Landlords, workshops and owners of sublet rooms need to know how much electricity one circuit uses. They need a single phase energy meter that an electrician fits beside the breakers in an ordinary distribution board. The full load current passes through it.

It shows the running total in kWh and a second count that the user can set back to zero, both readable in a dark cupboard. A lamp flashes in step with the energy used. Nobody may reach the wiring or the inside without breaking a seal. The electrician clips it on and takes it off with ordinary screwdrivers, without moving its neighbours.

The maker moulds plastics, presses metal strip and assembles circuit boards. Its film dies cut flat shapes only, and its presses run strip of one metal at a time.

| Subject | Target or limit |
|---|---|
| Yearly volume | 200,000 |
| Width | two modules, 36 mm at most |
| Height | 110 mm at most |
| Mass | 200 g at most |
| Rail | top-hat, 35 x 7.5 mm, EN 60715, lips 1 mm thick |
| Front, through the board's cover | 45 ±0.5 mm high, 44 to 60 mm ahead of the rail's lips (DIN 43880) |
| Wires | four, up to 25 mm²; screws tightened to 2.5 N·m |
| Rating | 230 V, 50 Hz, 80 A continuous; 2,400 A for 10 ms |
| Accuracy | class 1, IEC 62053-21 |
| Heat at 80 A | 5 W at most in all |
| Own draw | 10 VA at most |
| Insulation | double, no earth; 4 kV AC, 6 kV impulse |
| Touch protection | IP20 |
| Plastic that holds live terminals | bears 135 °C |
| Surroundings | indoors, -25 to 55 °C |
| Pull to free it from the rail | 30 N at most; the part pulled must bear 30 N |
| Force to reset the count | 5 N at most |

**Design reasoning**

**Four thick wires in 36 mm**

The wires set the layout. A 25 mm² conductor of seven strands is about 6.4 mm across, so each terminal needs an opening of about 7.5 mm, and a clamp round it comes to 12 mm wide. Four in a row at one end would take 48 mm before any wall. I therefore put two at each end, 18 mm apart, with supply above and load below. Each pole becomes a straight bar. The clamps of live and neutral stand 6 mm apart, with a wall 1.0 to 1.5 mm thick between them.

The 45 mm front sits between two terminal decks, each under a 27 mm cover. That gives 100 mm of height. The case is 35.6 mm wide, or 35.7 mm over the tamper label.

**Measuring 80 A beside a wall**

A current transformer would isolate the electronics. Its ring must pass an 8 x 3 mm bar with insulation, so the bore is about 10.5 mm. With 4 mm of core and winding each side it is 18.5 mm across, and each pole has under 15 mm. A shunt fits in the bar itself.

The shunt is manganin, 8 x 2 mm and 10 mm long: 0.43 x 10 / 16 gives 269 micro-ohms, so 21.5 mV and 1.7 W at 80 A. The fault puts 2,400² x 0.01 x 269 micro-ohms = 15 J into 1.3 g of metal, a rise of about 28 K. Strip of three metals welded side by side would be quicker to press, but the presses take one metal at a time. The manganin is cropped, ground square and electron-beam welded between two copper ends.

The price is that the whole circuit sits at mains potential, so every opening in the face must be closed by insulation.

The copper is 8 x 3 mm. At the grip grooves 23.2 mm² remains, which carries 3.4 A/mm². Between the terminal screws the neutral link loses 0.32 W and the live copper 0.27 W when cold.

**Clamping the wire without losing the screw**

In a plain tunnel terminal the screw's tip presses on the strands, and its head sinks by up to 7 mm on a thin wire. I use a rising cage instead. The M5 x 12 screw stands on the front of the bar and draws a folded steel cage forward, so the wire is squeezed flat against the bar's grooved back. The head stays at one height, under a 6.6 mm driver hole. The cage travels 7.2 mm, from a 7.5 mm opening to 0.3 mm. At the end it stands 0.55 mm from the screw's head. The standard lets the thread stop 1.6 mm short of the head, so the screws must be ordered threaded closer. An apron below its floor closes the entry behind it, so a wire can't slip underneath.

At 2.5 N·m and a low torque factor of 0.12, the screw pulls 2.5 / (0.12 x 0.005) = 4.2 kN. The two cage walls, 36 mm² together, see 117 MPa. Bending is the hard case. A thin wire at the middle of the floor gives 4,200 x 10.2 / 8 = 5,360 N·mm on a section of 5.4 mm³, about 990 MPa by the elastic sum. The two laps, drilled for the screw, have no more section between them. The strip is 1.8 mm thick and modelled in plain DC01, which yields at 280 MPa at most; carbonitriding isn't in the model yet. Even fully plastic, the floor needs about 660 MPa, so as drawn it would fold. A steel that yields above that, or a thicker strip with more room round it, must be settled before release.

**Holding on to the rail**

Two fixed hooks, each 10 mm wide, go over the upper lip and a sliding latch takes the lower one. To bring the latch in front of the lip the meter must tilt about 7°. A flat back would touch the mounting plate at about 4°, so the upper back is bevelled and allows 10°.

A latch with a moulded spring would save a piece, but it stays loaded for as long as the meter hangs there, and plastic creeps. The latch is acetal with a steel coil spring of 0.5 mm wire and 12 active coils, at 2.6 N/mm. It gives 5 N at rest and 12 N drawn back 2.5 mm. A 14° wedge on the latch pulls the lip against the foot. A 1 mm lip meets that wedge only 0.8 mm behind its tip, so the catch is shallow.

**One seal for terminals and case**

Loose terminal covers get lost, so each cover hinges on two pins between the case's cheeks and opens 90° against the front. One captive M3 screw shuts it, with a cross-drilled head for the seal wire. Under each cover lie two terminal screws and one of the two screws that hold the case together. Two seals therefore guard the terminals and the case, and a film label across the seam shows prying.

**A face with live parts behind it**

The display board carries the LCD, its backlight, the lamp and the reset switch. Both counts have digits 4.6 mm high; how well they read in a dark cupboard is to be tested. The board hangs from bosses behind the face, so the face alone sets the key's height.

A rigid button in a hole would leave an air gap to a live switch. An embossed label would be unbroken, but the film dies only cut flat. The key is a silicone cap on a closed 0.5 mm membrane. Its bead is squeezed 0.3 mm between the face and the brim of the window, which is glued in from behind. The finger takes up 0.2 mm and then moves the switch 0.25 mm.

**Materials and tooling for 200,000 a year**

- **Base:** moulded in PA6-GF30 V0, because it holds the live metal at 135 °C and PC-ABS would soften. Slides form the wire entries, latch guides, rail hooks and barbs.
- **Upper case and covers:** moulded with 0.5° draft. The upper case is in the base's PA6-GF30 V0, because its fingers keep the live bars from lifting. Its snap tabs bend 0.5 mm over the barbs, a strain of 1.5 x 1.0 x 0.5 / 6.4² = 1.8%, which is near this stiff plastic's limit. The covers hold no live metal and are in PC-ABS V0. The cover's mould parts through its hinge pins and needs no slide.
- **Walls:** 1.6 to 2.3 mm over most of the shell. One more millimetre over some 230 cm² would add about 31 g and use up the mass allowance.
- **Cages and bars:** stamped. The cage is folded from one strip and tapped through two lapped ends, which gives 3.6 mm of thread.
- **Bought:** screws, brass inserts, LCD, switch and lamp.
- **Mains supply:** a 0.47 µF series capacitor, which passes 34 mA. A transformer would need room that the boards already fill.

**Putting it together**

1. Fit the spring in the latch and push the latch into the base until its barbs click.
2. Weld the shunt and the leads, run the screws into the cages and upset their tips, then slip the cages over the bars.
3. Lower both bars into the base, solder their leads to the main board and lay it on its ledges.
4. Fit inserts, key cap, window and display board into the upper case, and stick on the face label.
5. Plug in the display lead and calibrate.
6. Snap the case shut, drive its two screws and add the tamper label.
7. Slide in the covers and drive the sealing screws.

**Check against the brief**

| Target | Verdict |
|---|---|
| Yearly volume | moulding and stamping suit it, but it isn't shown; the shunt's separate welding is the slow step, with 400,000 welds a year, and its cycle time and stations must be worked out |
| Width | met, 35.7 mm with label |
| Height | met, 100 mm; about 101.3 mm with the latch on a rail and 102.5 mm with it drawn |
| Mass | met by estimate, 178 g; PC-ABS in the upper case would save only 3 g |
| Rail | fits; recess 35.3 mm, catch only 0.8 mm deep, holding to be tested |
| Front | met, 45.0 mm at its foot and 44.7 mm at the face, 44 to 60 mm ahead of the lips |
| Wires, 2.5 N·m | 25 mm² fits; 2.5 N·m isn't met by the sums until the cage's floor and laps are stronger and the screws' upset tips thicker; both are then to be tested |
| 80 A and 2,400 A | the fault warms the manganin by about 28 K; steady temperatures at 80 A in 55 °C air have still to be worked out; both to be tested |
| Class 1 | to be tested after calibration |
| Heat | 2.3 W in the cold metal, about 3.7 W estimated with board and contacts; to be tested |
| Own draw | the capacitor's 34 mA makes 7.8 VA, and the 40 mA allowed for in the supply leads 9.2 VA; to be tested |
| Insulation | to be tested; 2.4 mm of solid plastic parts each terminal screw's pocket from the sealing insert |
| IP20 | live metal lies 7.75 mm inside the entries; to be tested |
| 135 °C | met by the base and the upper case, both in PA6-GF30 V0; PC-ABS would soften in the fingers that keep the bars from lifting. The upper case's snap tabs and glued window are to be tested in this plastic |
| -25 to 55 °C | to be tested |
| Release | spring force 12 N at full draw; friction and the 30 N pull to be tested |
| Reset force | switch 1.6 N, about 3 N estimated with the membrane; to be tested |

A plain terminal screw forced past its open stop would push the upper case off. The case screws hold only about 1 N·m there by estimate, less than the tightening torque. That could bare live metal, so each screw's tip is upset inside its cage, before the cage goes over the bar, to a collar 5.4 mm across and 0.5 mm high. The collar jams under the laps after 0.1 mm, while the head has 0.2 mm to rise before it meets the case. Upsetting shortens the screw by about 0.3 mm, so it is ordered that much longer.

Only 0.6 mm of the tip stands clear of the laps when open, which keeps the collar thin. By estimate it shears at about 3 kN: 3 N·m at a torque factor of 0.2, but only 1.8 N·m at 0.12. On a slippery thread it may therefore give way below 2.5 N·m. To hold there, the cage must grow by 0.2 mm inside and the collar to about 0.7 mm high. Its fit and its hold above 2.5 N·m are to be tested, and the meter can't be released until both are shown.

Weak spot I accept:

- The seam is lapped but has no gasket, which IP20 allows.

design.py (build123d, millimetres) builds the pieces and their assembly, and ends with product, the parts list, where each made piece names the folder of its shop programs. Its other words: bodies: what moves as one, the first standing still; joins: how the copies of a body hold; joints: a tree, each at 0 in the pose drawn; after: joints that move first; holds_by: the pair that keeps a setting, or hand, or load; flexible: thin and springy; stops: copies that meet at the end of a range; couples: gears, screws, belts and cables; springs: their two ends; order: each copy with the way it comes from, and how far; show: about six seconds of the product at work; stands: false if it is held, hung or bolted down; mounted: what a wall, door or bench holds; comes_out: pulls right out; along: threaded on before the wire is fixed; limbs: a latch, tab or flap that bends as part of its piece; yearly: how many are made in a year; spec: the ratings, loads, sizes and flows of such a product; tools: tool points with their payload; harnesses: wires and cables with their ends, holds and runs, cut to length.

FILE: design.py
"""Single-phase DIN rail energy meter, two modules, 230 V 5(80) A.

The pieces are drawn lying on their backs: x to the right, y up the meter, z from the back to the face.
"""
from math import radians, tan

from build123d import *


# Case, to DIN 43880
WIDTH, HEIGHT, DEPTH, NOSE, SHOULDER = 35.6, 100, 65, 45, 49
WALL, SKIN, RIB, WEB = 2.3, 1.6, 1.2, 1.5
CORNER, EDGE, ROOT, DRAFT, PLAY = 1.2, 0.7, 0.5, 0.5, 0.2
BODY, SEAM, DECK = 90, 24, 43.5  # length between the cheeks, levels of the seam and the terminal decks
LIP, LAP, LEAD_IN, FACE_T = 1.1, 10.5, 0.3, 1.8  # lapped seam, and the wall behind the label
SNAP_Y, SNAP_Z, SNAP_L, SNAP_H, SNAP_BARB = 17, 26, 5, 2.2, 0.7
TAB_W, SLIT_W, SLIT_L = 8.5, 1.5, 8.2
CASE_SCREW, CASE_HEAD = (2.9, 9.5), (5.5, 2.4)  # across and long; across and high
POST_Y, POST_Z, POST_D, POST_CORE, SEAT_T = 26.5, 38.7, 6.6, 3.8, 2.2  # posts and seats of the case screws
BAY = 30.6  # between the cheeks, at the seam
ROOM_W, ROOM_L, RIM = WIDTH - 2 * WALL, BODY - 2 * WALL, SEAM + LAP

# Face
LABEL_W, LABEL_H, LABEL_R, FILM, BEVEL = 30.4, 38.4, 0.5, 0.18, 0.8
VIEW_AT, VIEW_W, VIEW_H = (-0.7, 4.4), 24.2, 14.8
DIGIT_W, DIGIT_H, DIGIT_STEP, SEGMENT, DIGIT_X, DIGIT_ROWS = 2.6, 4.6, 3.6, 0.5, -9.7, (3.6, -4.2)
KEY_AT, KEY_D, KEY_H = (0, -10.8), 6.6, 0.7
LED_AT, LED_D = (9.8, KEY_AT[1]), 3
PANE_W, PANE_H, LENS_D, BRIM, BRIM_T = 25.4, 16, 4, 1.4, 1.2
MEMBRANE_D, MEMBRANE_T, BEAD_D, BEAD_H, SQUEEZE, KEY_GAP = 9.4, 0.5, 11.4, 1.1, 0.3, 0.2
TAMPER_W, TAMPER_H, FOIL = 8, 20, 0.1
FACE = DEPTH - BEVEL

# Terminal covers, their pivots and their screws
COVER_W, COVER_L, SEAL_Y, WELL_D, PIVOT_D = 30.3, 27, 37, 5.5, 2
GROOVE_END, GROOVE_W, BRIDGE_END, OPENING_END, OPENING_W = 9, 2, 5, 11, 3
WELL_DEPTH, WAY_DEPTH, KEEPER_D, KEEPER_T = 4.2, 3.8, 2.7, 0.9
PIVOT_L, KNUCKLE_X, DETENT_Y, DETENT_L, DETENT_H = 1, 5, 1.8, 3, 0.5
SEAL_HEAD = (5, 4)  # across and high
SEAL_D, SEAL_L, SEAL_PITCH, SEAL_THREAD, SEAL_NECK, SEAL_HOLE, SEAL_HOLE_Z = 3, 8, 0.5, 3.2, 2.3, 1.2, 1.2  # M3
INSERT_D, INSERT_L, INSERT_Z, BOSS_D = 4, 4, 40.5, 8
SEAL_Z = SHOULDER - WELL_DEPTH - SEAT_T  # foot of the cover's boss, which slides in along a channel in the deck
COVER_Y = (HEIGHT - COVER_L) / 2 - PLAY - SEAL_Y  # the cover's middle, from its screw
KNUCKLE_R = (SHOULDER - DECK) / 2
PIVOT_Y, PIVOT_Z = SEAL_Y + COVER_Y - COVER_L / 2 + KNUCKLE_R, DECK + KNUCKLE_R

# Foot for a 35 x 7.5 top-hat rail to EN 60715
RAIL, RAIL_Z, RAIL_SLOT, HOOK, HOOK_W, HOOK_LEAD = 35.3, 5, 1.2, 2, 10, 1.2
HEEL_Y, HEEL_Z = 24, 3.5  # the bevelled back lets the meter tilt 10 degrees over the mounting plate
LATCH_W, LATCH_BACK, LATCH_SPLIT, LATCH_TRAVEL = 9, 0.6, 2.8, 2.5
CATCH_W, CATCH_Y, CATCH_L, RAMP, TAIL_Y = 18, -15.4, 5.6, 2.2, -50
WEDGE_L, WEDGE_H = 2.4, 0.6
FLANGE_W, FLANGE_L, ARM_T, BARB, RUNNER_W, GUIDE_END = 15, 8, 1.7, 0.7, 4.8, -41.4
EYE_W, EYE_L, EYE_Y = 6, 1.8, -47
SPRING_D, SPRING_WIRE, SPRING_L, SPRING_FREE, SPRING_Y, SPRING_Z = 3.2, 0.5, 12, 14, -20.5, 3.3
FLOOR, ARM_Y = RAIL_Z + SKIN, CATCH_Y - CATCH_L - FLANGE_L

# Cage terminals for 25 mm2 to IEC 60999, and the current paths
POLE_X, TERMINAL_Y, ENTRY, CLAMP_TRAVEL = 9, 34.5, 7.5, 7.2
TUNNEL_W, MOUTH, FUNNEL_L, FUNNEL_ANGLE = 10.6, 8.8, 2, 25
BAR_W, BAR_T, BAR_L = 8, 3, 84.5
SHUNT_L, SHUNT_T = 10, 2  # 270 micro-ohms of manganin: 21.5 mV at 80 A
PEG_D, PEG_H, SENSE_Y, TAP_Y = 3, 1, 9, 24  # projections that the leads are welded to
CAGE_W, CAGE_H, CAGE_L = 8.4, 11.1, 10  # inside
CAGE_T, CAGE_R, CAGE_GAP, CAGE_TIPS = 1.8, 0.9, 0.05, (3.3, 4.5)  # strip, inner radius, and the two lapped ends past the screw's axis
APRON_W, APRON_H = 6.4, 6.7
GRIP_L, GRIP_W, GRIP_DEPTH, GRIP_PITCH = 3.8, 0.6, 0.2, 5.2
SCREW_D, SCREW_L, SCREW_PITCH, SCREW_HEAD = 5, 12, 0.8, (9.5, 3.7)  # up to 4.2 kN at 2.5 N m
UPSET_D, UPSET_H = 5.4, 0.5  # the screw's tip, upset inside the cage
ACCESS_D = 6.6  # passes a size 2 cross driver
CAGE_Z = FLOOR + PLAY + APRON_H - CAGE_T
CAGE_TOP = CAGE_H + 3 * CAGE_T + CAGE_GAP
BAR_Z = CAGE_Z + CAGE_T + ENTRY
ENTRY_Z, HEAD_Z = BAR_Z - ENTRY / 2, BAR_Z + BAR_T + SCREW_L
CROSS_Y = TERMINAL_Y - CAGE_L / 2 - PLAY - WEB / 2

# Boards and display
BOARD_W, BOARD_T, MAIN_L, DISPLAY_L, MAIN_Z, LEDGE_Y, LEDGE_W, REST_Y = 30.4, 1.2, 55, 40, 31.4, 24, 2.6, 18
BOARD_SCREW, BOARD_HEAD, BOARD_SCREWS, BOARD_BOSS = (2.2, 6.5), (4.2, 1.8), [(-11.5, -17), (11.5, -17)], 5
GUIDE_W, GUIDE_H, GUIDE_T = 25.4, 17, 3
PRISMS, PRISM_DEPTH, PRISM_STEP, PRISM_GROWTH = 21, 0.2, 0.7, 0.05
LCD_W, LCD_H, LCD_T, LCD_PLATE, LCD_LEDGE = 28, 20, 2.8, 1.3, 1.8
LCD_ROW, LCD_PITCH, LCD_SPAN, LCD_HOLE = 14, 1.8, 21.2, 0.8
SWITCH_W, SWITCH_BODY, SWITCH_H, STEM_D, SWITCH_LEGS, KEY_TRAVEL = 6, 3.5, 8, 3.5, (6.5, 4.5), 0.25
PITCH, PIN_HOLE, PLUG_Y = 2.54, 1, -6.6
NOTCH_D = POST_D + PLAY
DISPLAY_TOP = FACE - FACE_T - KEY_GAP - SWITCH_H
DISPLAY_Z, GUIDE_Z = DISPLAY_TOP - BOARD_T, DISPLAY_TOP + FOIL

CUT = Mode.SUBTRACT


def lean(height):
    """How much narrower the draft makes a block over this height."""
    return 2 * abs(height) * tan(radians(DRAFT))


def mirrored(x, y):
    """A place and its mirror images in both centre lines."""
    return sorted({(a * x, b * y) for a in (1, -1) for b in (1, -1)})


def grid(at, dx, dy, nx, ny):
    return [(at[0] + (i - (nx - 1) / 2) * dx, at[1] + (j - (ny - 1) / 2) * dy) for j in range(ny) for i in range(nx)]


def prism(outline, z0, z1, places, draft, mode):
    """Adds or cuts the outline at each place, from z0 to z1, narrowing toward z1."""
    solid = extrude(outline, abs(z1 - z0), taper=draft, mode=Mode.PRIVATE)
    with Locations(*[Location((x, y, z0), (180 * (z1 < z0), 0, 0)) for x, y in places]):
        add(solid, mode=mode)


def block(w, l, z0, z1, places=((0, 0),), r=0, draft=DRAFT, mode=Mode.ADD):
    with BuildSketch() as outline:
        RectangleRounded(w, l, r) if r else Rectangle(w, l)
    prism(outline.sketch, z0, z1, places, draft, mode)


def post(d, z0, z1, places=((0, 0),), draft=DRAFT, mode=Mode.ADD):
    with BuildSketch() as outline:
        Circle(d / 2)
    prism(outline.sketch, z0, z1, places, draft, mode)


def profile(plane, points, width, mode=Mode.ADD):
    """Adds or cuts a polygon, extruded evenly to both sides of its plane."""
    with BuildSketch(plane) as outline:
        with BuildLine():
            Polyline(*points, close=True)
        make_face()
    extrude(outline.sketch, width / 2, both=True, mode=mode)


def side_core(w, h, mouth, way, depth, r=0, draft=DRAFT):
    """Cuts a level opening, w x h at its mouth, that narrows along its way."""
    with BuildSketch(Plane(mouth, (0, 0, 1), way)) as outline:
        RectangleRounded(h, w, r) if r else Rectangle(h, w)
    extrude(outline.sketch, depth, taper=draft, mode=CUT)


def pilot_holes(size, z, way, places):
    """Cuts the holes for thread-forming screws of this size, from the level z up (1) or down (-1)."""
    d, length = size
    post(round(0.82 * d, 1), z, z + way * length, places, draft=0, mode=CUT)


def end_recesses(z):
    """Sets both end walls back between the cheeks, from the level z to the seam."""
    block(BAY + lean(z - SEAM), HEIGHT - BODY + lean(z - SEAM), z, SEAM, mirrored(0, HEIGHT / 2), mode=CUT)


def base_room():
    with BuildPart() as room:
        block(ROOM_W, ROOM_L, SEAM, FLOOR, r=EDGE)
        fillet(room.faces().sort_by(Axis.Z)[0].edges(), ROOT)
    return room.part


def case_room():
    lap = 2 * (LIP + PLAY)
    with BuildPart() as room:
        for length, top in ((BODY, DECK - SKIN), (NOSE + lean(SHOULDER - SEAM), FACE - FACE_T)):
            block(WIDTH - 2 * SKIN, length - 2 * SKIN, SEAM, top, r=EDGE + PLAY)
            fillet(room.faces().sort_by(Axis.Z)[-1].edges(), ROOT)
        block(ROOM_W + lap, ROOM_L + lap, SEAM, RIM + PLAY, r=CORNER)
    return room.part


def make_base():
    hook_y, slot_z = RAIL / 2 - HOOK, RAIL_Z - RAIL_SLOT
    guide_y = CATCH_Y - CATCH_L - LATCH_TRAVEL
    groove, reach = RAIL_Z - LATCH_SPLIT + PLAY, BODY / 2 + guide_y
    lip_x, posts = ROOM_W / 2 + LIP, mirrored(0, POST_Y)
    front_y, wall_y = TERMINAL_Y + CAGE_L / 2 + PLAY, (ROOM_L + LIP) / 2
    tunnel_l, entry_l = (HEIGHT - BODY) / 2 + LIP, (HEIGHT - ROOM_L) / 2 + PLAY
    with BuildPart() as base:
        block(WIDTH, HEIGHT, SEAM, 0, r=CORNER)
        end_recesses(0)
        # Lip and barbs for the upper case
        block(ROOM_W + 2 * LIP, ROOM_L + 2 * LIP, SEAM, RIM, r=CORNER)
        chamfer(base.faces().sort_by(Axis.Z)[-1].edges(), LEAD_IN)
        block(ROOM_W + lean(LAP), ROOM_L + lean(LAP), RIM, SEAM, r=EDGE + lean(LAP) / 2, mode=CUT)
        add(base_room(), mode=CUT)
        for side, y in mirrored(1, SNAP_Y):
            root, tip = side * (lip_x - PLAY / 2), side * (lip_x + SNAP_BARB)
            profile(Plane.XZ.offset(y), [(root, SNAP_Z), (tip, SNAP_Z), (tip, SNAP_Z + 0.5), (root, SNAP_Z + SNAP_H)], SNAP_L)
        # Cored and bevelled back, and the rail recess with its two fixed hooks
        profile(Plane.YZ, [(HEEL_Y, 0), (HEIGHT / 2, 0), (HEIGHT / 2, HEEL_Z)], WIDTH, CUT)
        block(BAY, (ROOM_L - RAIL) / 2 - WEB, 0, RAIL_Z, mirrored(0, (ROOM_L + RAIL) / 4 + WEB / 2), r=EDGE, mode=CUT)
        profile(Plane.YZ, [(-RAIL / 2 - 0.1, 0), (hook_y + 0.1, 0), (hook_y, slot_z - 0.5), (hook_y + HOOK_LEAD, slot_z),
                           (RAIL / 2, slot_z), (RAIL / 2, RAIL_Z), (-RAIL / 2, RAIL_Z)], WIDTH, CUT)
        block(WIDTH - 2 * HOOK_W, RAIL, 0, RAIL_Z, mode=CUT)
        for x in (WIDTH / 2, -WIDTH / 2):
            side_core(2 * HOOK + PLAY, RAIL_SLOT + PLAY, (x, hook_y, RAIL_Z - RAIL_SLOT / 2), (-x, 0, 0), HOOK_W)
        # Channel, guides and spring post for the latch
        block(CATCH_W + 4 * PLAY, HEIGHT / 2, 0, RAIL_Z, [(0, -HEIGHT / 4)], mode=CUT)
        block(RUNNER_W, guide_y - GUIDE_END, RAIL_Z, 0,
              [(side * ((LATCH_W + RUNNER_W) / 2 + PLAY), (guide_y + GUIDE_END) / 2) for side in (1, -1)])
        side_core(FLANGE_W + 2 * PLAY + lean(reach), groove + lean(reach), (0, -BODY / 2, RAIL_Z - groove / 2), (0, 1, 0), reach)
        block(SPRING_D - 2 * PLAY, WALL, FLOOR, SPRING_Z - SPRING_D / 2 + PLAY, [(0, SPRING_Y - SPRING_L - WALL / 2)])
        # Terminal pockets: cross walls, guides and a seat for each cage, and flared notches for the bars
        block(ROOM_W + LIP, WEB, FLOOR, RIM, mirrored(0, CROSS_Y))
        block(2 * (POLE_X - CAGE_T - PLAY) - CAGE_W, WEB, FLOOR, RIM, mirrored(0, TERMINAL_Y))
        for side in (1, -1):
            block(WEB, wall_y - front_y, FLOOR, RIM, mirrored(POLE_X + side * (ENTRY / 2 + PLAY + WEB / 2), (wall_y + front_y) / 2))
        block(WEB, CAGE_L, FLOOR, CAGE_Z, mirrored(POLE_X, TERMINAL_Y - ROOT))
        block(CAGE_W + 2 * CAGE_T + RIB, CAGE_L + SKIN, RIM, RIM - FUNNEL_L, mirrored(POLE_X, TERMINAL_Y), draft=15, mode=CUT)
        block(BAR_W + 2 * PLAY + lean(RIM - BAR_Z), 2 * WEB, RIM, BAR_Z, mirrored(POLE_X, CROSS_Y), mode=CUT)
        block(BAR_W + FUNNEL_L, 3 * WEB, RIM, RIM - FUNNEL_L, mirrored(POLE_X, CROSS_Y), draft=FUNNEL_ANGLE, mode=CUT)
        # Wire tunnels, longer than a finger reaches into them
        block(TUNNEL_W, tunnel_l, SEAM, ENTRY_Z - TUNNEL_W / 2, mirrored(POLE_X, (HEIGHT - tunnel_l) / 2), r=ROOT)
        for x, y in mirrored(POLE_X, HEIGHT / 2):
            side_core(ENTRY + lean(entry_l), ENTRY + lean(entry_l), (x, y, ENTRY_Z), (0, -y, 0), entry_l, r=CORNER)
            side_core(MOUTH, MOUTH, (x, y, ENTRY_Z), (0, -y, 0), FUNNEL_L, r=SKIN, draft=FUNNEL_ANGLE)
        # Wall between live and neutral, higher at the terminals, and ledges for the main board, one under its plug
        block(WEB, ROOM_L + LIP, FLOOR, RIM)
        block(2 * WEB, MAIN_L, RIM, SEAM + PEG_H, mode=CUT)
        block(LEDGE_W, WEB, FLOOR, MAIN_Z, [*mirrored(BOARD_W / 2, LEDGE_Y), (-BOARD_W / 2, PLUG_Y)])
        # Posts for the case screws, cored from the back
        post(POST_D, FLOOR, POST_Z, posts)
        pilot_holes(CASE_SCREW, POST_Z, -1, posts)
        post(POST_CORE, RAIL_Z, POST_Z - CASE_SCREW[1] - SKIN, posts, mode=CUT)
    return base.part


def pivot_grooves(end):
    """The covers' pins slide in along these, from the upper (1) or lower (-1) end of the cheeks."""
    reach = HEIGHT / 2 - PIVOT_Y + (PIVOT_D + PLAY) / 2
    with BuildPart() as grooves:
        with BuildSketch(Plane((0, end * HEIGHT / 2, PIVOT_Z), (1, 0, 0), (0, -end, 0))):
            with Locations(mirrored(COVER_W / 2 + PIVOT_L + PLAY - PIVOT_D, 0)):
                Rectangle(2 * PIVOT_D + lean(reach), PIVOT_D + PLAY + lean(reach))
        extrude(amount=reach, taper=DRAFT)
    return grooves.part


def make_upper_case():
    screws, seals, posts = mirrored(POLE_X, TERMINAL_Y), mirrored(0, SEAL_Y), mirrored(0, POST_Y)
    ceiling, inner_face, collar_z, seat_z = DECK - SKIN, FACE - FACE_T, HEAD_Z + PLAY, INSERT_Z - INSERT_L
    with BuildPart() as case:
        # Shoulders with cheeks that flank the covers, and the nose
        block(WIDTH, HEIGHT, SEAM, SHOULDER, r=CORNER)
        fillet(case.faces().sort_by(Axis.Z)[-1].edges(), EDGE)
        block(BAY + lean(SHOULDER - SEAM), 2 * HEIGHT, SHOULDER, DECK, mode=CUT)
        end_recesses(SHOULDER)
        block(WIDTH, NOSE + lean(SHOULDER - SEAM), SEAM, DEPTH, r=CORNER)
        fillet(case.faces().sort_by(Axis.Z)[-1].edges(), EDGE)
        add(case_room(), mode=CUT)
        # Bevelled recess for the label; openings for display, key and lamp, and the seat of the key's bead
        rim = 2 * BEVEL + PLAY
        block(LABEL_W + rim, LABEL_H + rim, DEPTH, FACE, r=CORNER, draft=45, mode=CUT)
        block(PANE_W + PLAY, PANE_H + PLAY, FACE, inner_face, [VIEW_AT], r=CORNER, mode=CUT)
        post(BEAD_D + PLAY, inner_face, inner_face + BEAD_H - SQUEEZE, [KEY_AT], mode=CUT)
        for d, place in ((KEY_D, KEY_AT), (LENS_D, LED_AT)):
            post(d + 2 * PLAY, FACE, inner_face, [place], mode=CUT)
        # Grooves for the covers' pins, and ramps that their knuckles click over
        for end in (1, -1):
            add(pivot_grooves(end), mode=CUT)
        for x, end in mirrored(KNUCKLE_X, 1):
            ramp = [(0, 0), (0, DETENT_H), (DETENT_H, DETENT_H), (DETENT_L, 0)]
            profile(Plane.YZ.offset(x), [(end * (PIVOT_Y + DETENT_Y + y), DECK + z) for y, z in ramp], 2 * RIB)
        # Channels for the covers' bosses, with the deck stepped down under them
        post(BOSS_D + 2 * RIB, ceiling, SEAL_Z - SKIN, seals)
        block(BOSS_D + 2 * WEB, BODY / 2 - RIB - SEAL_Y, ceiling, SEAL_Z - SKIN, mirrored(0, (BODY / 2 - RIB + SEAL_Y) / 2))
        block(BOSS_D + 2 * PLAY, BODY - 2 * SEAL_Y + BOSS_D + 2 * PLAY, DECK, SEAL_Z, mirrored(0, BODY / 2), r=BOSS_D / 2, mode=CUT)
        # Collars that keep the terminal screws captive, and blind bosses with a seat for the inserts
        post(SCREW_HEAD[0] + 2 * RIB, ceiling, collar_z, screws)
        post(BOSS_D, ceiling, collar_z, seals)
        post(BOSS_D - PLAY, collar_z, RIM + PLAY, seals, draft=45)
        # Walls that meet the base's, fingers over the bars and the main board, and seats for the case screws
        block(RIB, BODY / 2 - RIB - CROSS_Y, ceiling, RIM + PLAY, mirrored(0, (BODY / 2 - RIB + CROSS_Y) / 2))
        block(WIDTH - 2 * RIB, WEB, ceiling, RIM + PLAY, mirrored(0, CROSS_Y))
        block(BAR_W, WEB, ceiling, BAR_Z + BAR_T + PLAY, mirrored(POLE_X, CROSS_Y))
        block(RIB, LEDGE_W, ceiling, MAIN_Z + BOARD_T + PLAY, mirrored(POLE_X, CROSS_Y - LEDGE_W / 2))
        post(CASE_HEAD[0] + 2 * WEB, ceiling, POST_Z, posts)
        post(POST_D, RIM, POST_Z, posts, mode=CUT)
        post(CASE_HEAD[0] + 2 * PLAY, DECK, POST_Z + SEAT_T, posts, mode=CUT)
        post(CASE_SCREW[0] + 2 * PLAY, POST_Z, DECK, posts, mode=CUT)
        post(SCREW_HEAD[0] + 2 * PLAY, RIM, collar_z + SCREW_HEAD[1], screws, mode=CUT)
        post(ACCESS_D, DECK, HEAD_Z, screws, mode=CUT)
        post(INSERT_D + RIB, DECK, INSERT_Z, seals, mode=CUT)
        post(INSERT_D, DECK, seat_z, seals, draft=0, mode=CUT)
        post(SEAL_D + PLAY, seat_z, seat_z - EDGE, seals, mode=CUT)
        # Bosses and rests that set the display board from the face
        post(BOARD_BOSS, inner_face, DISPLAY_TOP, BOARD_SCREWS)
        pilot_holes(BOARD_SCREW, DISPLAY_TOP, 1, BOARD_SCREWS)
        block(LEDGE_W, RIB, inner_face, DISPLAY_TOP, grid((0, REST_Y), BOARD_W, 0, 2, 1))
        # Slit tabs whose windows snap over the base's barbs
        for side in (1, -1):
            block(2 * WALL, SLIT_W, SEAM, SEAM + SLIT_L, mirrored(WIDTH / 2, SNAP_Y + side * (TAB_W + SLIT_W) / 2), mode=CUT)
        block(2 * WALL, SNAP_L + 2 * PLAY, SNAP_Z - PLAY, SNAP_Z + SNAP_H + PLAY, mirrored(WIDTH / 2, SNAP_Y), draft=0, mode=CUT)
    return case.part


def cover_room():
    with BuildPart() as room:
        block(COVER_W - 2 * SKIN, COVER_L - 2 * SKIN, DECK, SHOULDER - SKIN, [(0, COVER_Y)], r=EDGE)
        fillet(room.faces().sort_by(Axis.Z)[-1].edges(), ROOT)
    return room.part


def seal_way():
    """The seal wire runs down the groove, through the screw in its well, under the bridge and up the opening."""
    bottom = SHOULDER - WAY_DEPTH
    with BuildPart() as way:
        post(WELL_D, SHOULDER, SHOULDER - WELL_DEPTH)
        profile(Plane.XZ, [(-GROOVE_END, SHOULDER), (-WELL_D / 2, bottom), (0, bottom), (0, SHOULDER)], GROOVE_W)
        profile(Plane.XZ, [(BRIDGE_END, SHOULDER), (BRIDGE_END, bottom), (OPENING_END, SHOULDER)], OPENING_W)
    return way.part


def cover_ribs():
    """Knuckles that stand behind the deck's ramps, and the trough under the seal wire's way."""
    ceiling, pivot = SHOULDER - SKIN, PIVOT_Y - SEAL_Y
    with BuildPart() as knuckles:
        block(RIB, COVER_L, ceiling, DECK, [(x, pivot) for x in (KNUCKLE_X, -KNUCKLE_X)])
        with Locations((0, pivot, PIVOT_Z)):
            Cylinder(KNUCKLE_R - PLAY / 4, COVER_W, rotation=(0, 90, 0), mode=Mode.INTERSECT)
    with BuildPart() as trough:
        block(COVER_W, OPENING_W + 2 * RIB, ceiling, DECK)
        profile(Plane.XZ, [(-GROOVE_END, ceiling), (-WELL_D / 2, DECK), (BRIDGE_END + RIB, DECK), (OPENING_END, ceiling)], COVER_L, Mode.INTERSECT)
    return [knuckles.part, trough.part]


def make_terminal_cover():
    ceiling, pivot = SHOULDER - SKIN, PIVOT_Y - SEAL_Y
    with BuildPart() as cover:
        with BuildSketch(Plane.YZ):
            with Locations((pivot, PIVOT_Z)):
                Circle(KNUCKLE_R)
                Rectangle(COVER_L - KNUCKLE_R, 2 * KNUCKLE_R, align=(Align.MIN, Align.CENTER))
        extrude(amount=COVER_W / 2, both=True)
        fillet(cover.edges().filter_by(Axis.X, reverse=True) + cover.edges().filter_by(Axis.X).group_by(Axis.Y)[-1], EDGE / 2)
        add(cover_room(), mode=CUT)
        # Pivot pins
        with Locations([(x, pivot, PIVOT_Z) for x in (COVER_W / 2, -COVER_W / 2)]):
            Cylinder(PIVOT_D / 2, 2 * PIVOT_L, rotation=(0, 90, 0))
        # Ribs, of which one shuts on the deck's edge and in its channel; the screw's boss; the opening under the bridge
        add(cover_ribs())
        block(COVER_W - SKIN, RIB, ceiling, DECK, [(0, BODY / 2 - RIB - SEAL_Y)])
        block(BOSS_D, RIB - lean(ceiling - DECK), DECK, SEAL_Z, [(0, BODY / 2 - RIB - SEAL_Y)])
        post(BOSS_D, ceiling, SEAL_Z)
        block(OPENING_W, OPENING_W, SEAL_Z, ceiling, [(BRIDGE_END - OPENING_W / 2 + PLAY / 2, 0)], mode=CUT)
        add(seal_way(), mode=CUT)
        # The screw's thread is driven through this lip once; then its neck slides in it, captive
        post(KEEPER_D, DECK, SHOULDER, draft=0, mode=CUT)
        post(SEAL_D + PLAY, SEAL_Z, SHOULDER - WELL_DEPTH - KEEPER_T, mode=CUT)
    return cover.part


def cross(span):
    """Corners of a cross recess."""
    slot = span / 5
    arm = [(slot, -slot / 2), (span / 2, -slot / 2), (span / 2, slot / 2), (slot, slot / 2)]
    return [(c * x - s * y, s * x + c * y) for c, s in ((1, 0), (0, 1), (-1, 0), (0, -1)) for x, y in arm]


def cross_recess(span):
    """Type H to ISO 4757, its mouth on z = 0."""
    with BuildPart() as recess:
        with BuildSketch():
            Polygon(*cross(span + PLAY))
        extrude(amount=-span)
        post(span, 0, -0.55 * span, draft=26.5, mode=Mode.INTERSECT)
    return recess.part


def screw(size, head, crown, span):
    """A pan head screw with this radius at its crown and a cross recess of this span."""
    with BuildPart() as part:
        post(head[0], 0, head[1], draft=0)
        fillet(part.edges().sort_by(Axis.Z)[-1], crown)
        post(size[0], 0, -size[1], draft=0)
        chamfer(part.edges().sort_by(Axis.Z)[0], size[0] / 10)
        with Locations((0, 0, head[1])):
            add(cross_recess(span), mode=CUT)
    return part.part


def make_sealing_screw():
    with BuildPart() as part:
        add(screw((SEAL_D, SEAL_L), SEAL_HEAD, crown=0.6, span=3.6))
        post(SEAL_D, 0, SEAL_THREAD - SEAL_L, draft=0, mode=CUT)
        post(SEAL_NECK, 0, SEAL_THREAD - SEAL_L, draft=0)
        with Locations((0, 0, SEAL_HOLE_Z)):
            for rotation in ((0, 90, 0), (90, 0, 0)):
                Cylinder(SEAL_HOLE / 2, WELL_D, rotation=rotation, mode=CUT)
    return part.part


def make_terminal_screw():
    """Its upset tip jams under the cage's laps before the head can lift the upper case."""
    with BuildPart() as part:
        add(screw((SCREW_D, SCREW_L), SCREW_HEAD, crown=2, span=4.9))
        post(UPSET_D, -SCREW_L, UPSET_H - SCREW_L, draft=0)
    return part.part


def make_case_screw():
    return screw(CASE_SCREW, CASE_HEAD, crown=1.1, span=3)


def make_board_screw():
    return screw(BOARD_SCREW, BOARD_HEAD, crown=0.8, span=1.9)


def make_insert():
    with BuildPart() as insert:
        post(INSERT_D, 0, -INSERT_L, draft=0)
        Hole(SEAL_D / 2)
    return insert.part


def make_terminal_cage():
    """Folded strip: the screw runs in both lapped ends and locks them, and the apron shuts the entry behind the rising floor."""
    x, floor, inner, outer = (CAGE_W + CAGE_T) / 2, CAGE_T / 2, CAGE_H + 1.5 * CAGE_T, CAGE_TOP - CAGE_T / 2
    radius = CAGE_R + CAGE_T / 2
    frame = [(CAGE_TIPS[0], inner), (-x, inner), (-x, floor), (x, floor), (x, outer), (-CAGE_TIPS[1], outer)]
    apron = [(0, floor), (CAGE_L / 2 + radius, floor), (CAGE_L / 2 + radius, CAGE_T - APRON_H)]
    with BuildPart() as cage:
        for plane, middle, width in ((Plane.XZ, frame, CAGE_L), (Plane.YZ, apron, APRON_W)):
            with BuildSketch(plane):
                with BuildLine():
                    FilletPolyline(*middle, radius=radius)
                trace(line_width=CAGE_T)
            extrude(amount=width / 2, both=True)
        post(SCREW_D, CAGE_T + CAGE_H, CAGE_TOP, draft=0, mode=CUT)
    return cage.part


def grooves(start):
    return [(x, y) for tongue in mirrored(0, TERMINAL_Y) for x, y in grid(tongue, 0, GRIP_PITCH, 1, 2) if y > start]


def bar(start, end, pegs):
    """Copper bar along y, with half-sheared pegs for the leads and grooves that grip the clamped wires."""
    with BuildPart() as part:
        block(BAR_W, end - start, 0, BAR_T, [(0, (start + end) / 2)], draft=0)
        post(PEG_D, BAR_T, BAR_T + PEG_H, [(0, y) for y in pegs], draft=0)
        post(PEG_D, 0, PEG_H, [(0, y) for y in pegs], draft=0, mode=CUT)
        block(GRIP_L, GRIP_W, 0, GRIP_DEPTH, grooves(start), draft=0, mode=CUT)
    return part.part


def make_neutral_link():
    return bar(-BAR_L / 2, BAR_L / 2, [TAP_Y])


def make_shunt_end():
    return bar(SHUNT_L / 2, BAR_L / 2, [SENSE_Y, TAP_Y])


def plate(w, l, t, r=0):
    with BuildPart() as part:
        block(w, l, 0, t, r=r, draft=0)
    return part.part


def make_shunt_element():  # welded between its ends one by one, not stamped from welded three-band strip
    return plate(BAR_W, SHUNT_L, SHUNT_T)


def latch_hollows():
    """Groove for spring and post, and the screwdriver's eye."""
    with BuildPart() as hollows:
        block(SPRING_D + 2 * PLAY, 2 * (SPRING_Y - TAIL_Y), RAIL_Z, SPRING_Z - (SPRING_D + PLAY) / 2, [(0, TAIL_Y)])
        block(EYE_W, EYE_L, RAIL_Z, LATCH_BACK, [(0, EYE_Y)], r=EDGE)
    return hollows.part


def make_rail_latch():
    top, catch_z, neck = RAIL_Z - PLAY, RAIL_Z - RAIL_SLOT, CATCH_Y - CATCH_L
    start, x = CATCH_Y - CATCH_L / 2, FLANGE_W / 2
    with BuildPart() as latch:
        for z in (LATCH_BACK, top):
            block(LATCH_W, start - TAIL_Y, LATCH_SPLIT, z, [(0, (start + TAIL_Y) / 2)], r=CORNER)
        # Catch with a ramp for the rail's lip, and a wedge by which the spring clamps the lip
        profile(Plane.YZ, [(CATCH_Y, catch_z), (CATCH_Y - WEDGE_L, catch_z + WEDGE_H), (neck, catch_z + WEDGE_H), (neck, LATCH_BACK),
                           (CATCH_Y - RAMP, LATCH_BACK), (CATCH_Y, LATCH_SPLIT)], CATCH_W)
        # Flanges that run in the guides, and arms whose barbs snap out behind them
        with BuildSketch(Plane.XY.offset(LATCH_SPLIT)):
            Polygon((0, neck), (0, ARM_Y), (x - ARM_T, ARM_Y), (x - ARM_T, GUIDE_END - 3), (x - PLAY, GUIDE_END - 3),
                    (x + PLAY + BARB, GUIDE_END), (x, GUIDE_END), (x, neck), align=None)
            mirror(about=Plane.YZ)
        extrude(amount=top - LATCH_SPLIT, dir=(0, 0, 1))
        add(latch_hollows(), mode=CUT)
    return latch.part


def make_latch_spring():
    with BuildPart() as spring:
        post(SPRING_D, 0, SPRING_L, draft=0)
        Hole(SPRING_D / 2 - SPRING_WIRE)
    return spring.part


def make_face_label():
    with BuildPart() as label:
        add(plate(LABEL_W, LABEL_H, FILM, LABEL_R))
        block(VIEW_W, VIEW_H, 0, FILM, [VIEW_AT], r=CORNER, draft=0, mode=CUT)
        for d, place in ((KEY_D + 2 * PLAY, KEY_AT), (LED_D, LED_AT)):
            post(d, 0, FILM, [place], draft=0, mode=CUT)
    return label.part


def make_key_cap():
    """Button on an unbroken membrane, whose bead is squeezed between the face and the window's brim."""
    with BuildPart() as key:
        post(BEAD_D, 0, BEAD_H)
        post(MEMBRANE_D, BEAD_H, MEMBRANE_T, mode=CUT)
        post(KEY_D, 0, FACE_T + KEY_H)
        fillet(key.edges().sort_by(Axis.Z)[-1], ROOT)
    return key.part


def make_window():
    """Pane, lamp lens and the key's clamping ring on one brim, which lies behind the face and can't pass it."""
    ear, ring = LENS_D + 2 * RIB, BEAD_D + 3 * BRIM
    with BuildPart() as window:
        block(PANE_W + 2 * BRIM, PANE_H + 2 * BRIM, 0, -BRIM_T, [VIEW_AT], r=CORNER)
        block(ear, 2 * ear, 0, -BRIM_T, [(LED_AT[0], LED_AT[1] + ear / 2)], r=LENS_D / 2)
        block(ring, ring, 0, -BRIM_T, [KEY_AT], r=LENS_D)
        post(MEMBRANE_D, -BRIM_T, 0, [KEY_AT], mode=CUT)
        block(PANE_W, PANE_H, 0, FACE_T, [VIEW_AT], r=CORNER)
        post(LENS_D, 0, FACE_T, [LED_AT])
    return window.part


def make_diffuser():
    return plate(GUIDE_W, GUIDE_H, FILM, EDGE)


def make_reflector():
    return plate(GUIDE_W, GUIDE_H, FOIL, EDGE)


def make_tamper_label():
    return plate(TAMPER_W, TAMPER_H, FOIL, CORNER)


def make_main_board():
    with BuildPart() as part:
        add(plate(BOARD_W, MAIN_L, BOARD_T))
        with BuildSketch():
            with Locations(mirrored(0, MAIN_L / 2)):
                SlotCenterToCenter(MAIN_L - 2 * POST_Y, NOTCH_D, rotation=90)
        extrude(amount=BOARD_T, mode=CUT)
    return part.part


def make_display_board():
    with BuildPart() as part:
        add(plate(BOARD_W, DISPLAY_L, BOARD_T))
        post(LCD_HOLE, 0, BOARD_T, grid(VIEW_AT, LCD_PITCH, LCD_SPAN, LCD_ROW, 2), draft=0, mode=CUT)
        post(PIN_HOLE, 0, BOARD_T, grid(KEY_AT, *SWITCH_LEGS, 2, 2) + grid(LED_AT, PITCH, 0, 2, 1), draft=0, mode=CUT)
        post(BOARD_SCREW[0] + PLAY, 0, BOARD_T, BOARD_SCREWS, draft=0, mode=CUT)
    return part.part


def make_light_guide():
    """Prism grooves in its back turn the light forward; they lie closer together away from the lamps."""
    with BuildPart() as guide:
        block(GUIDE_W, GUIDE_H, GUIDE_T, 0, r=EDGE, draft=1)
        with BuildSketch(Plane.XZ):
            with Locations([((n + 1) * PRISM_STEP + n * (n - 1) / 2 * PRISM_GROWTH - GUIDE_W / 2, 0) for n in range(PRISMS)]):
                RegularPolygon(PRISM_DEPTH, 4)
        extrude(amount=GUIDE_H, both=True, mode=CUT)
    return guide.part


def make_lcd_glass():
    with BuildPart() as glass:
        add(plate(LCD_W, LCD_H, LCD_PLATE))
        add(plate(LCD_W, LCD_H - 2 * LCD_LEDGE, LCD_T))
    return glass.part


def make_lcd_pins():
    leg, clip, tip = LCD_SPAN / 2 - 0.15, LCD_H / 2 - 1.2, -GUIDE_T - FILM - 3
    with BuildPart() as pins:
        for x, side in grid((0, 0), LCD_PITCH, 2, LCD_ROW, 2):
            bent = [(clip, LCD_PLATE), (leg, LCD_PLATE), (leg, tip), (leg + 0.3, tip), (leg + 0.3, LCD_PLATE + 0.3), (clip, LCD_PLATE + 0.3)]
            profile(Plane.YZ.offset(x), [(side * y, z) for y, z in bent], 0.5)
    return pins.part


def make_lcd_digits():
    x, y = (DIGIT_W - SEGMENT) / 2, (DIGIT_H - SEGMENT) / 2
    flat, upright = (DIGIT_W - 2 * SEGMENT - 0.1, SEGMENT), (SEGMENT, y - 0.1)
    lit = {"0": [(0, y), (0, -y), *mirrored(x, y / 2)], "4": [(0, 0), (-x, y / 2), (x, y / 2), (x, -y / 2)]}
    with BuildPart() as digits:
        with BuildSketch(Plane.XY.offset(LCD_T)):
            for row, reading in zip(DIGIT_ROWS, ("000000", "000004")):
                for k, digit in enumerate(reading):
                    for dx, dy in lit[digit]:
                        with Locations((DIGIT_X + k * DIGIT_STEP + dx, row + dy)):
                            Rectangle(*(upright if dx else flat))
                with Locations((DIGIT_X + 4.5 * DIGIT_STEP, row - y)):
                    Rectangle(SEGMENT, SEGMENT)
        extrude(amount=0.05)
    return digits.part


def make_switch_body():
    with BuildPart() as body:
        add(plate(SWITCH_W, SWITCH_W, SWITCH_BODY))
        post(STEM_D + PLAY, SWITCH_BODY, SWITCH_BODY - 1.3, draft=0, mode=CUT)
        block(0.6, 0.7, 1.3, -3.5, grid((0, 0), *SWITCH_LEGS, 2, 2), draft=0)
    return body.part


def make_switch_button():
    with BuildPart() as stem:
        post(STEM_D, SWITCH_BODY - 0.8, SWITCH_H, draft=0)
    return stem.part


def make_pulse_led():
    with BuildPart() as led:
        post(3.8, 0, 1, draft=0)
        post(LED_D, 1, 5.2, draft=0)
        fillet(led.edges().sort_by(Axis.Z)[-1], 1.4)
        block(0.5, 0.5, 0, -3, mirrored(PITCH / 2, 0), draft=0)
    return led.part


def at(x=0, y=0, z=0, turn=0):
    """A place on the meter as it stands upright, its face toward -y."""
    return Location((0, 0, HEIGHT / 2), (90, 0, 0)) * Location((x, y, z), (0, 0, turn))


def point(x, y, z):
    return [x, -z, y + HEIGHT / 2]

FRONT, BACK, UP, DOWN, RIGHT = [0, -1, 0], [0, 1, 0], [0, 0, 1], [0, 0, -1], [1, 0, 0]
TERMINALS = mirrored(POLE_X, TERMINAL_Y)  # live out, live in, neutral out, neutral in
COVERS = [(SEAL_Y, 0), (-SEAL_Y, 180)]

if __name__ == "__main__":
    cover, sealing_screw, insert = make_terminal_cover(), make_sealing_screw(), make_insert()
    cage, terminal_screw, shunt_end = make_terminal_cage(), make_terminal_screw(), make_shunt_end()
    case_screw, board_screw = make_case_screw(), make_board_screw()
    lcd = at(*VIEW_AT, GUIDE_Z + GUIDE_T + FILM)
    assembly = Compound(children=[
        at() * make_base(),  # Base-1
        at() * make_upper_case(),  # Upper case-1
        *[at(x, y, POST_Z + SEAT_T) * case_screw for x, y in mirrored(0, POST_Y)],  # Case screw
        *[at(0, y, 0, turn) * cover for y, turn in COVERS],  # Terminal cover
        *[at(0, y, SHOULDER - WELL_DEPTH) * sealing_screw for y, _ in COVERS],  # Sealing screw
        *[at(0, y, INSERT_Z) * insert for y, _ in COVERS],  # Insert
        at() * make_rail_latch(),  # Rail latch-1
        at(0, SPRING_Y, SPRING_Z) * Rot(90, 0, 0) * make_latch_spring(),  # Latch spring-1
        *[at(x, y, CAGE_Z, 180 * (y < 0)) * cage for x, y in TERMINALS],  # Terminal cage
        *[at(x, y, HEAD_Z) * terminal_screw for x, y in TERMINALS],  # Terminal screw
        at(-POLE_X, 0, BAR_Z) * make_shunt_element(),  # Shunt element-1
        *[at(-POLE_X, 0, BAR_Z, turn) * shunt_end for turn in (0, 180)],  # Shunt end
        at(POLE_X, 0, BAR_Z) * make_neutral_link(),  # Neutral link-1
        at(z=MAIN_Z) * make_main_board(),  # Main board-1
        at(z=DISPLAY_Z) * make_display_board(),  # Display board-1
        *[at(x, y, DISPLAY_Z) * Rot(180, 0, 0) * board_screw for x, y in BOARD_SCREWS],  # Board screw
        at(*VIEW_AT, DISPLAY_TOP) * make_reflector(),  # Reflector-1
        at(*VIEW_AT, GUIDE_Z) * make_light_guide(),  # Light guide-1
        at(*VIEW_AT, GUIDE_Z + GUIDE_T) * make_diffuser(),  # Diffuser-1
        lcd * make_lcd_glass(),  # LCD glass-1
        lcd * make_lcd_pins(),  # LCD pins-1
        lcd * make_lcd_digits(),  # LCD digits-1
        at(*KEY_AT, DISPLAY_TOP) * make_switch_body(),  # Switch body-1
        at(*KEY_AT, DISPLAY_TOP) * make_switch_button(),  # Switch button-1
        at(*LED_AT, DISPLAY_TOP) * make_pulse_led(),  # Pulse LED-1
        at(*KEY_AT, FACE - FACE_T) * make_key_cap(),  # Key cap-1
        at(z=FACE - FACE_T) * make_window(),  # Window-1
        at(z=FACE) * make_face_label(),  # Face label-1
        at(WIDTH / 2, 0, SEAM) * Rot(0, 90, 0) * make_tamper_label(),  # Tamper label-1
    ])

CASE = {"material": "PC-ABS V0", "finish": "#f3e9e5 plastic"}
LCD = "segment LCD glass 2 x 6 digits, 28 pins at 1.8, 28 x 20, 3.3 V"
SWITCH = "tactile switch 6 x 6 x 8, through-hole, 1.6 N"
TURNS = 360 * CLAMP_TRAVEL / SCREW_PITCH  # degrees of a terminal screw from open to shut
UNDO = 360 * (INSERT_Z + SEAL_L + WELL_DEPTH - SHOULDER) / SEAL_PITCH  # degrees until a sealing screw has left its insert
SWING = 90  # an open cover stands against the nose
WIRE_Z = BAR_Z + BAR_T + PEG_H + 0.7
FOUR, TWO = (1, 2, 3, 4), (1, 2)


def put(*copies, way=FRONT, travel=45):
    return {"put": list(copies), "from": way, "travel": travel}


def terminals(lower, upper):
    return [put(f"@terminal{lower}", way=DOWN), put(f"@terminal{upper}", way=UP)]


def on_peg(copy, x, y, out):
    return {"on": copy, "by": "weld", "at": point(x, y, WIRE_Z), "out": out}


def on_board(ref):
    return {"board": "Main board-1", "ref": ref, "out": BACK}


product = {
    "name": "Single-phase DIN rail energy meter",
    "yearly": 200000,
    "pieces": {
        "Base": {"folder": "base", **CASE, "material": "PA6-GF30 V0"},  # it is the terminal block, which must bear 135 C
        "Upper case": {"folder": "upper_case", **CASE, "material": "PA6-GF30 V0"},  # its fingers keep the live bars down
        "Terminal cover": {"folder": "terminal_cover", **CASE},
        "Case screw": {"bought": "TAPPING 2.9x9.5"},
        "Board screw": {"bought": "TAPPING 2.2x6.5"},
        "Sealing screw": {"bought": "captive meter sealing screw M3x8, cross recess, cross-drilled head", "material": "steel", "finish": "nickel", "grams": 0.8,
                          "threads": [{"male": True, "d": SEAL_D, "pitch": SEAL_PITCH, "from": [0, 0, SEAL_THREAD - SEAL_L], "to": [0, 0, -SEAL_L]}]},
        "Insert": {"bought": "INSERT M3x4"},
        "Rail latch": {"folder": "rail_latch", "material": "acetal (POM)", "finish": "white plastic"},
        "Latch spring": {"folder": "latch_spring", "material": "spring steel", "finish": "blackened steel"},  # phosphated
        "Terminal cage": {"folder": "terminal_cage", "material": "steel DC01", "finish": "zinc steel",
                          "threads": [{"male": False, "d": SCREW_D, "pitch": SCREW_PITCH, "from": [0, 0, CAGE_T + CAGE_H], "to": [0, 0, CAGE_TOP]}]},
        "Terminal screw": {"bought": "ISO7045 M5x12", "finish": "zinc steel"},  # class 8.8, tip upset inside the cage
        "Shunt element": {"folder": "shunt_element", "material": "manganin copper alloy", "finish": "bronze"},  # bare manganin
        "Shunt end": {"folder": "shunt_end", "material": "copper ETP", "finish": "tin"},
        "Neutral link": {"folder": "neutral_link", "material": "copper ETP", "finish": "tin"},
        "Main board": {"folder": "main_board", "material": "FR4", "finish": "green plastic"},  # solder mask
        "Display board": {"folder": "display_board", "material": "FR4", "finish": "white plastic"},  # solder mask
        "Reflector": {"folder": "reflector", "material": "PET", "finish": "white plastic"},
        "Light guide": {"folder": "light_guide", "material": "acrylic", "finish": "clear"},
        "Diffuser": {"folder": "diffuser", "material": "PET", "finish": "opal plastic"},
        "LCD glass": {"bought": LCD, "material": "glass", "finish": "#4040f5 plastic", "grams": 3.5},
        "LCD pins": {"bought": LCD, "material": "tinned bronze", "finish": "tin", "grams": 0.4},
        "LCD digits": {"bought": LCD, "material": "polariser film", "finish": "#141470 plastic", "grams": 0.01},
        "Switch body": {"bought": SWITCH, "material": "pa6", "finish": "black plastic", "grams": 0.25},
        "Switch button": {"bought": SWITCH, "material": "pom", "finish": "grey plastic", "grams": 0.1},
        "Pulse LED": {"bought": "LED 3 mm red 2 V 20 mA, smoked lens", "material": "epoxy", "finish": "#756860 plastic", "grams": 0.15},
        "Key cap": {"folder": "key_cap", "material": "silicone", "finish": "#e8e8f0 plastic"},
        "Window": {"folder": "window", "material": "PC V0", "finish": "clear"},
        "Face label": {"folder": "face_label", "material": "PET", "finish": "#dfdde5 plastic", "flexible": True},
        "Tamper label": {"folder": "tamper_label", "material": "PET", "finish": "#dfdde5 plastic", "flexible": True},
    },
    "bodies": {
        "case": ["Base-1"],
        "latch": ["Rail latch-1"],
        "key": ["Switch button-1", "Key cap-1"],
        **{f"cage {n}": [f"Terminal cage-{n}"] for n in FOUR},
        **{f"screw {n}": [f"Terminal screw-{n}"] for n in FOUR},
        **{f"cover {n}": [f"Terminal cover-{n}"] for n in TWO},
        **{f"seal {n}": [f"Sealing screw-{n}"] for n in TWO},
    },
    "joins": [
        ["Base-1", "Upper case-1", "snap"],
        *[[f"Insert-{n}", "Upper case-1", "press"] for n in TWO],  # knurled and set hot
        *[[f"Shunt end-{n}", "Shunt element-1", "weld"] for n in TWO],  # electron beam
        *[[name, "Display board-1", "solder"] for name in ("LCD pins-1", "Switch body-1", "Pulse LED-1")],
        *[[name, "LCD glass-1", "glue"] for name in ("LCD pins-1", "LCD digits-1")],
        *[[name, "Light guide-1", "glue"] for name in ("Diffuser-1", "Reflector-1")],  # round the rim only
        ["Reflector-1", "Display board-1", "glue"],
        ["Window-1", "Upper case-1", "glue"],  # all round its brim
        ["Face label-1", "Upper case-1", "glue"],
        ["Window-1", "Face label-1", "glue"],
        *[["Tamper label-1", name, "glue"] for name in ("Base-1", "Upper case-1")],
    ],
    "joints": [
        {"name": "latch", "type": "slide", "on": "case", "moves": "latch", "at": point(0, EYE_Y, LATCH_SPLIT), "axis": DOWN, "range": [0, LATCH_TRAVEL]},
        {"name": "reset", "type": "slide", "on": "case", "moves": "key", "at": point(*KEY_AT, FACE), "axis": BACK, "range": [0, KEY_TRAVEL]},
        *[{"name": f"screw {n}", "type": "hinge", "on": "case", "moves": f"screw {n}", "at": point(x, y, HEAD_Z), "axis": BACK,
           "range": [0, TURNS]} for n, (x, y) in zip(FOUR, TERMINALS)],
        *[{"name": f"clamp {n}", "type": "slide", "on": "case", "moves": f"cage {n}", "at": point(x, y, BAR_Z), "axis": FRONT,
           "range": [0, CLAMP_TRAVEL]} for n, (x, y) in zip(FOUR, TERMINALS)],
        *[{"name": f"seal {n}", "type": "screw", "on": "case", "moves": f"seal {n}", "at": point(0, y, DECK), "axis": FRONT,
           "pitch": SEAL_PITCH, "range": [0, UNDO], "comes_out": True} for n, (y, _) in zip(TWO, COVERS)],
        *[{"name": f"cover {n}", "type": "hinge", "on": "case", "moves": f"cover {n}", "at": point(0, end * PIVOT_Y, PIVOT_Z), "axis": [end, 0, 0],
           "range": [0, SWING], "after": {f"seal {n}": UNDO}, "holds_by": "hand"} for n, end in zip(TWO, (1, -1))],
    ],
    "stops": [
        *[{"joint": "latch", "at": 0, "between": [f"{name} barb", "Base-1"]} for name in ("left", "right")],
        {"joint": "latch", "at": LATCH_TRAVEL, "between": ["Rail latch-1", "Base-1"]},
        *[{"joint": f"clamp {n}", "at": 0, "between": [f"Terminal cage-{n}", "Base-1"]} for n in FOUR],
        *[{"joint": f"clamp {n}", "at": CLAMP_TRAVEL, "between": [f"Terminal cage-{n}", tongue]}
          for n, tongue in zip(FOUR, ("Shunt end-2", "Shunt end-1", "Neutral link-1", "Neutral link-1"))],
    ],
    "couples": [{"follows": f"clamp {n}", "drive": f"screw {n}", "ratio": SCREW_PITCH / 360,
                 "between": [f"Terminal cage-{n}", f"Terminal screw-{n}"]} for n in FOUR],
    "limbs": [{"name": f"{name} barb", "of": "Rail latch-1", "axis": [0, side, 0], "range": [0, 3.6],
               "box": [[side * FLANGE_W / 2 - 2, GUIDE_END - 4, 0], [side * FLANGE_W / 2 + 2, ARM_Y, RAIL_Z]],
               "at": point(side * (FLANGE_W - ARM_T) / 2, ARM_Y, RAIL_Z - RAIL_SLOT)} for name, side in (("left", -1), ("right", 1))],
    "springs": [{"copy": "Latch spring-1", "from": ["latch", point(0, SPRING_Y, SPRING_Z)], "to": ["case", point(0, SPRING_Y - SPRING_L, SPRING_Z)]}],
    "harnesses": [
        {"name": "Sense pair", "after": "@live",
         "ends": {"supply": on_peg("Shunt end-1", -POLE_X, SENSE_Y, DOWN), "load": on_peg("Shunt end-2", -POLE_X, -SENSE_Y, DOWN),
                  "board": on_board("J5")},
         "holds": {"twist": {"at": point(-8, -16, WIRE_Z), "along": DOWN}},
         "runs": [["load", 6.3, "twist"], ["supply", 25, point(-6.5, -SENSE_Y, WIRE_Z), "twist"],
                  {"via": ["twist", 70, point(-3, -16, WIRE_Z - 3), point(-3, 5, ENTRY_Z), "board"], "cover": "twisted"}],
         "wires": [["SENSE_N", "supply.1", "board.1", "AWG28 white", 0.001], ["SENSE_P", "load.1", "board.2", "AWG28 red", 0.001]]},
        {"name": "Live lead", "after": "@live",
         "ends": {"bar": on_peg("Shunt end-1", -POLE_X, TAP_Y, [-0.5, 0, -1]), "board": on_board("J3")},
         "runs": [["bar", 75, point(-14.3, SENSE_Y, BAR_Z), point(-12, PLUG_Y, ENTRY_Z - 4), "board"]],
         "wires": [["L>GND", "bar.1", "board.1", "AWG24 brown", 0.04]]},
        {"name": "Neutral lead", "after": "@neutral",
         "ends": {"bar": on_peg("Neutral link-1", POLE_X, TAP_Y, [-0.5, 0, -1]), "board": on_board("J4")},
         "runs": [["bar", 75, point(3, 0, ENTRY_Z), "board"]],
         "wires": [["N", "bar.1", "board.1", "AWG24 blue", 0.04]]},
        {"name": "Display lead", "after": "Display board-1",
         "ends": {"display": {"board": "Display board-1", "ref": "J1", "out": BACK}, "main": {"board": "Main board-1", "ref": "J1", "after": "@front"}},
         "runs": [["display", 75, point(12, 6, DISPLAY_Z - 5), point(0, -2, DISPLAY_Z - 4), "main"]],
         "wires": [[net, f"display.{pin}", f"main.{pin}", f"AWG28 {colour}", 0.02]
                   for pin, (net, colour) in enumerate((("+12V", "red"), ("GND", "black"), ("CF", "yellow")), 1)]},
    ],
    "order": [
        {"put": ["Base-1"]},
        {"group": "latch", "steps": [{"put": ["Rail latch-1"]}, put("Latch spring-1")]},
        {"put": ["@latch"], "path": [[0, 0, 23], [0, 10, 0]]},
        # Each screw is run into its cage and its tip upset there before the two go over the bar
        *[{"group": f"terminal{n}", "steps": [{"put": [f"Terminal cage-{n}"]}, put(f"Terminal screw-{n}")]} for n in FOUR],
        {"group": "live", "steps": [{"put": ["Shunt element-1"]}, put("Shunt end-1", way=UP), put("Shunt end-2", way=DOWN), *terminals(1, 2)]},
        put("@live"),
        {"group": "neutral", "steps": [{"put": ["Neutral link-1"]}, *terminals(3, 4)]},
        put("@neutral"),
        put("Main board-1"),
        {"group": "display", "steps": [
            {"put": ["Display board-1"]}, put("Reflector-1"), put("Light guide-1"), put("Diffuser-1"),
            put("LCD glass-1", "LCD pins-1", "LCD digits-1"), put("Switch body-1", "Switch button-1"), put("Pulse LED-1")]},
        {"group": "front", "steps": [{"put": ["Upper case-1"]}, put("Insert-1", "Insert-2"), put("Key cap-1", way=BACK), put("Window-1", way=BACK),
                                     put("@display", way=BACK), put("Board screw-1", "Board screw-2", way=BACK), put("Face label-1")]},
        # The display lead is plugged in and the meter calibrated through the display board's pads before the front goes on
        put("@front"),
        put("Case screw-1", "Case screw-2"),
        put("Tamper label-1", way=RIGHT),
        put("Terminal cover-1", way=UP),
        put("Terminal cover-2", way=DOWN),
        put("Sealing screw-1", "Sealing screw-2"),
    ],
    "show": [
        {"move": {"latch": LATCH_TRAVEL}, "seconds": 0.4},
        {"move": {"latch": 0}, "seconds": 0.2},
        {"move": {"seal 1": UNDO}, "seconds": 0.7},
        {"move": {"cover 1": SWING}, "seconds": 0.6},
        {"move": {"screw 2": TURNS / 2, "screw 4": TURNS / 2}, "seconds": 1.2},
        {"move": {"cover 1": 0}, "seconds": 0.6},
        {"move": {"seal 1": 0}, "seconds": 0.7},
        {"light": True, "seconds": 1.2},
        {"move": {"reset": KEY_TRAVEL}, "seconds": 0.4},
        {"move": {"reset": 0}, "seconds": 0.3},
    ],
    "stands": False,
    "mounted": ["Base-1"],
    "spec": {
        "size": [WIDTH, DEPTH, HEIGHT], "grams": 178, "mates": [["Base-1", "DIN foot"]],
        # With the latch drawn, the meter swings forward and lifts off its hooks
        "swap": {"pull": FRONT, "grip": "Upper case-1", "release": "latch", "live": False, "tools": True},
        "volts": 230, "amps": 80, "hz": 50, "ka": 2.4, "bil_kv": 6, "watts_lost": 3.7, "cooling": "AN", "ip": 20,
        "loads": [{"joint": "screw 1", "newton_metres": 2.5}, {"joint": "latch", "newtons": 30}],
    },
}
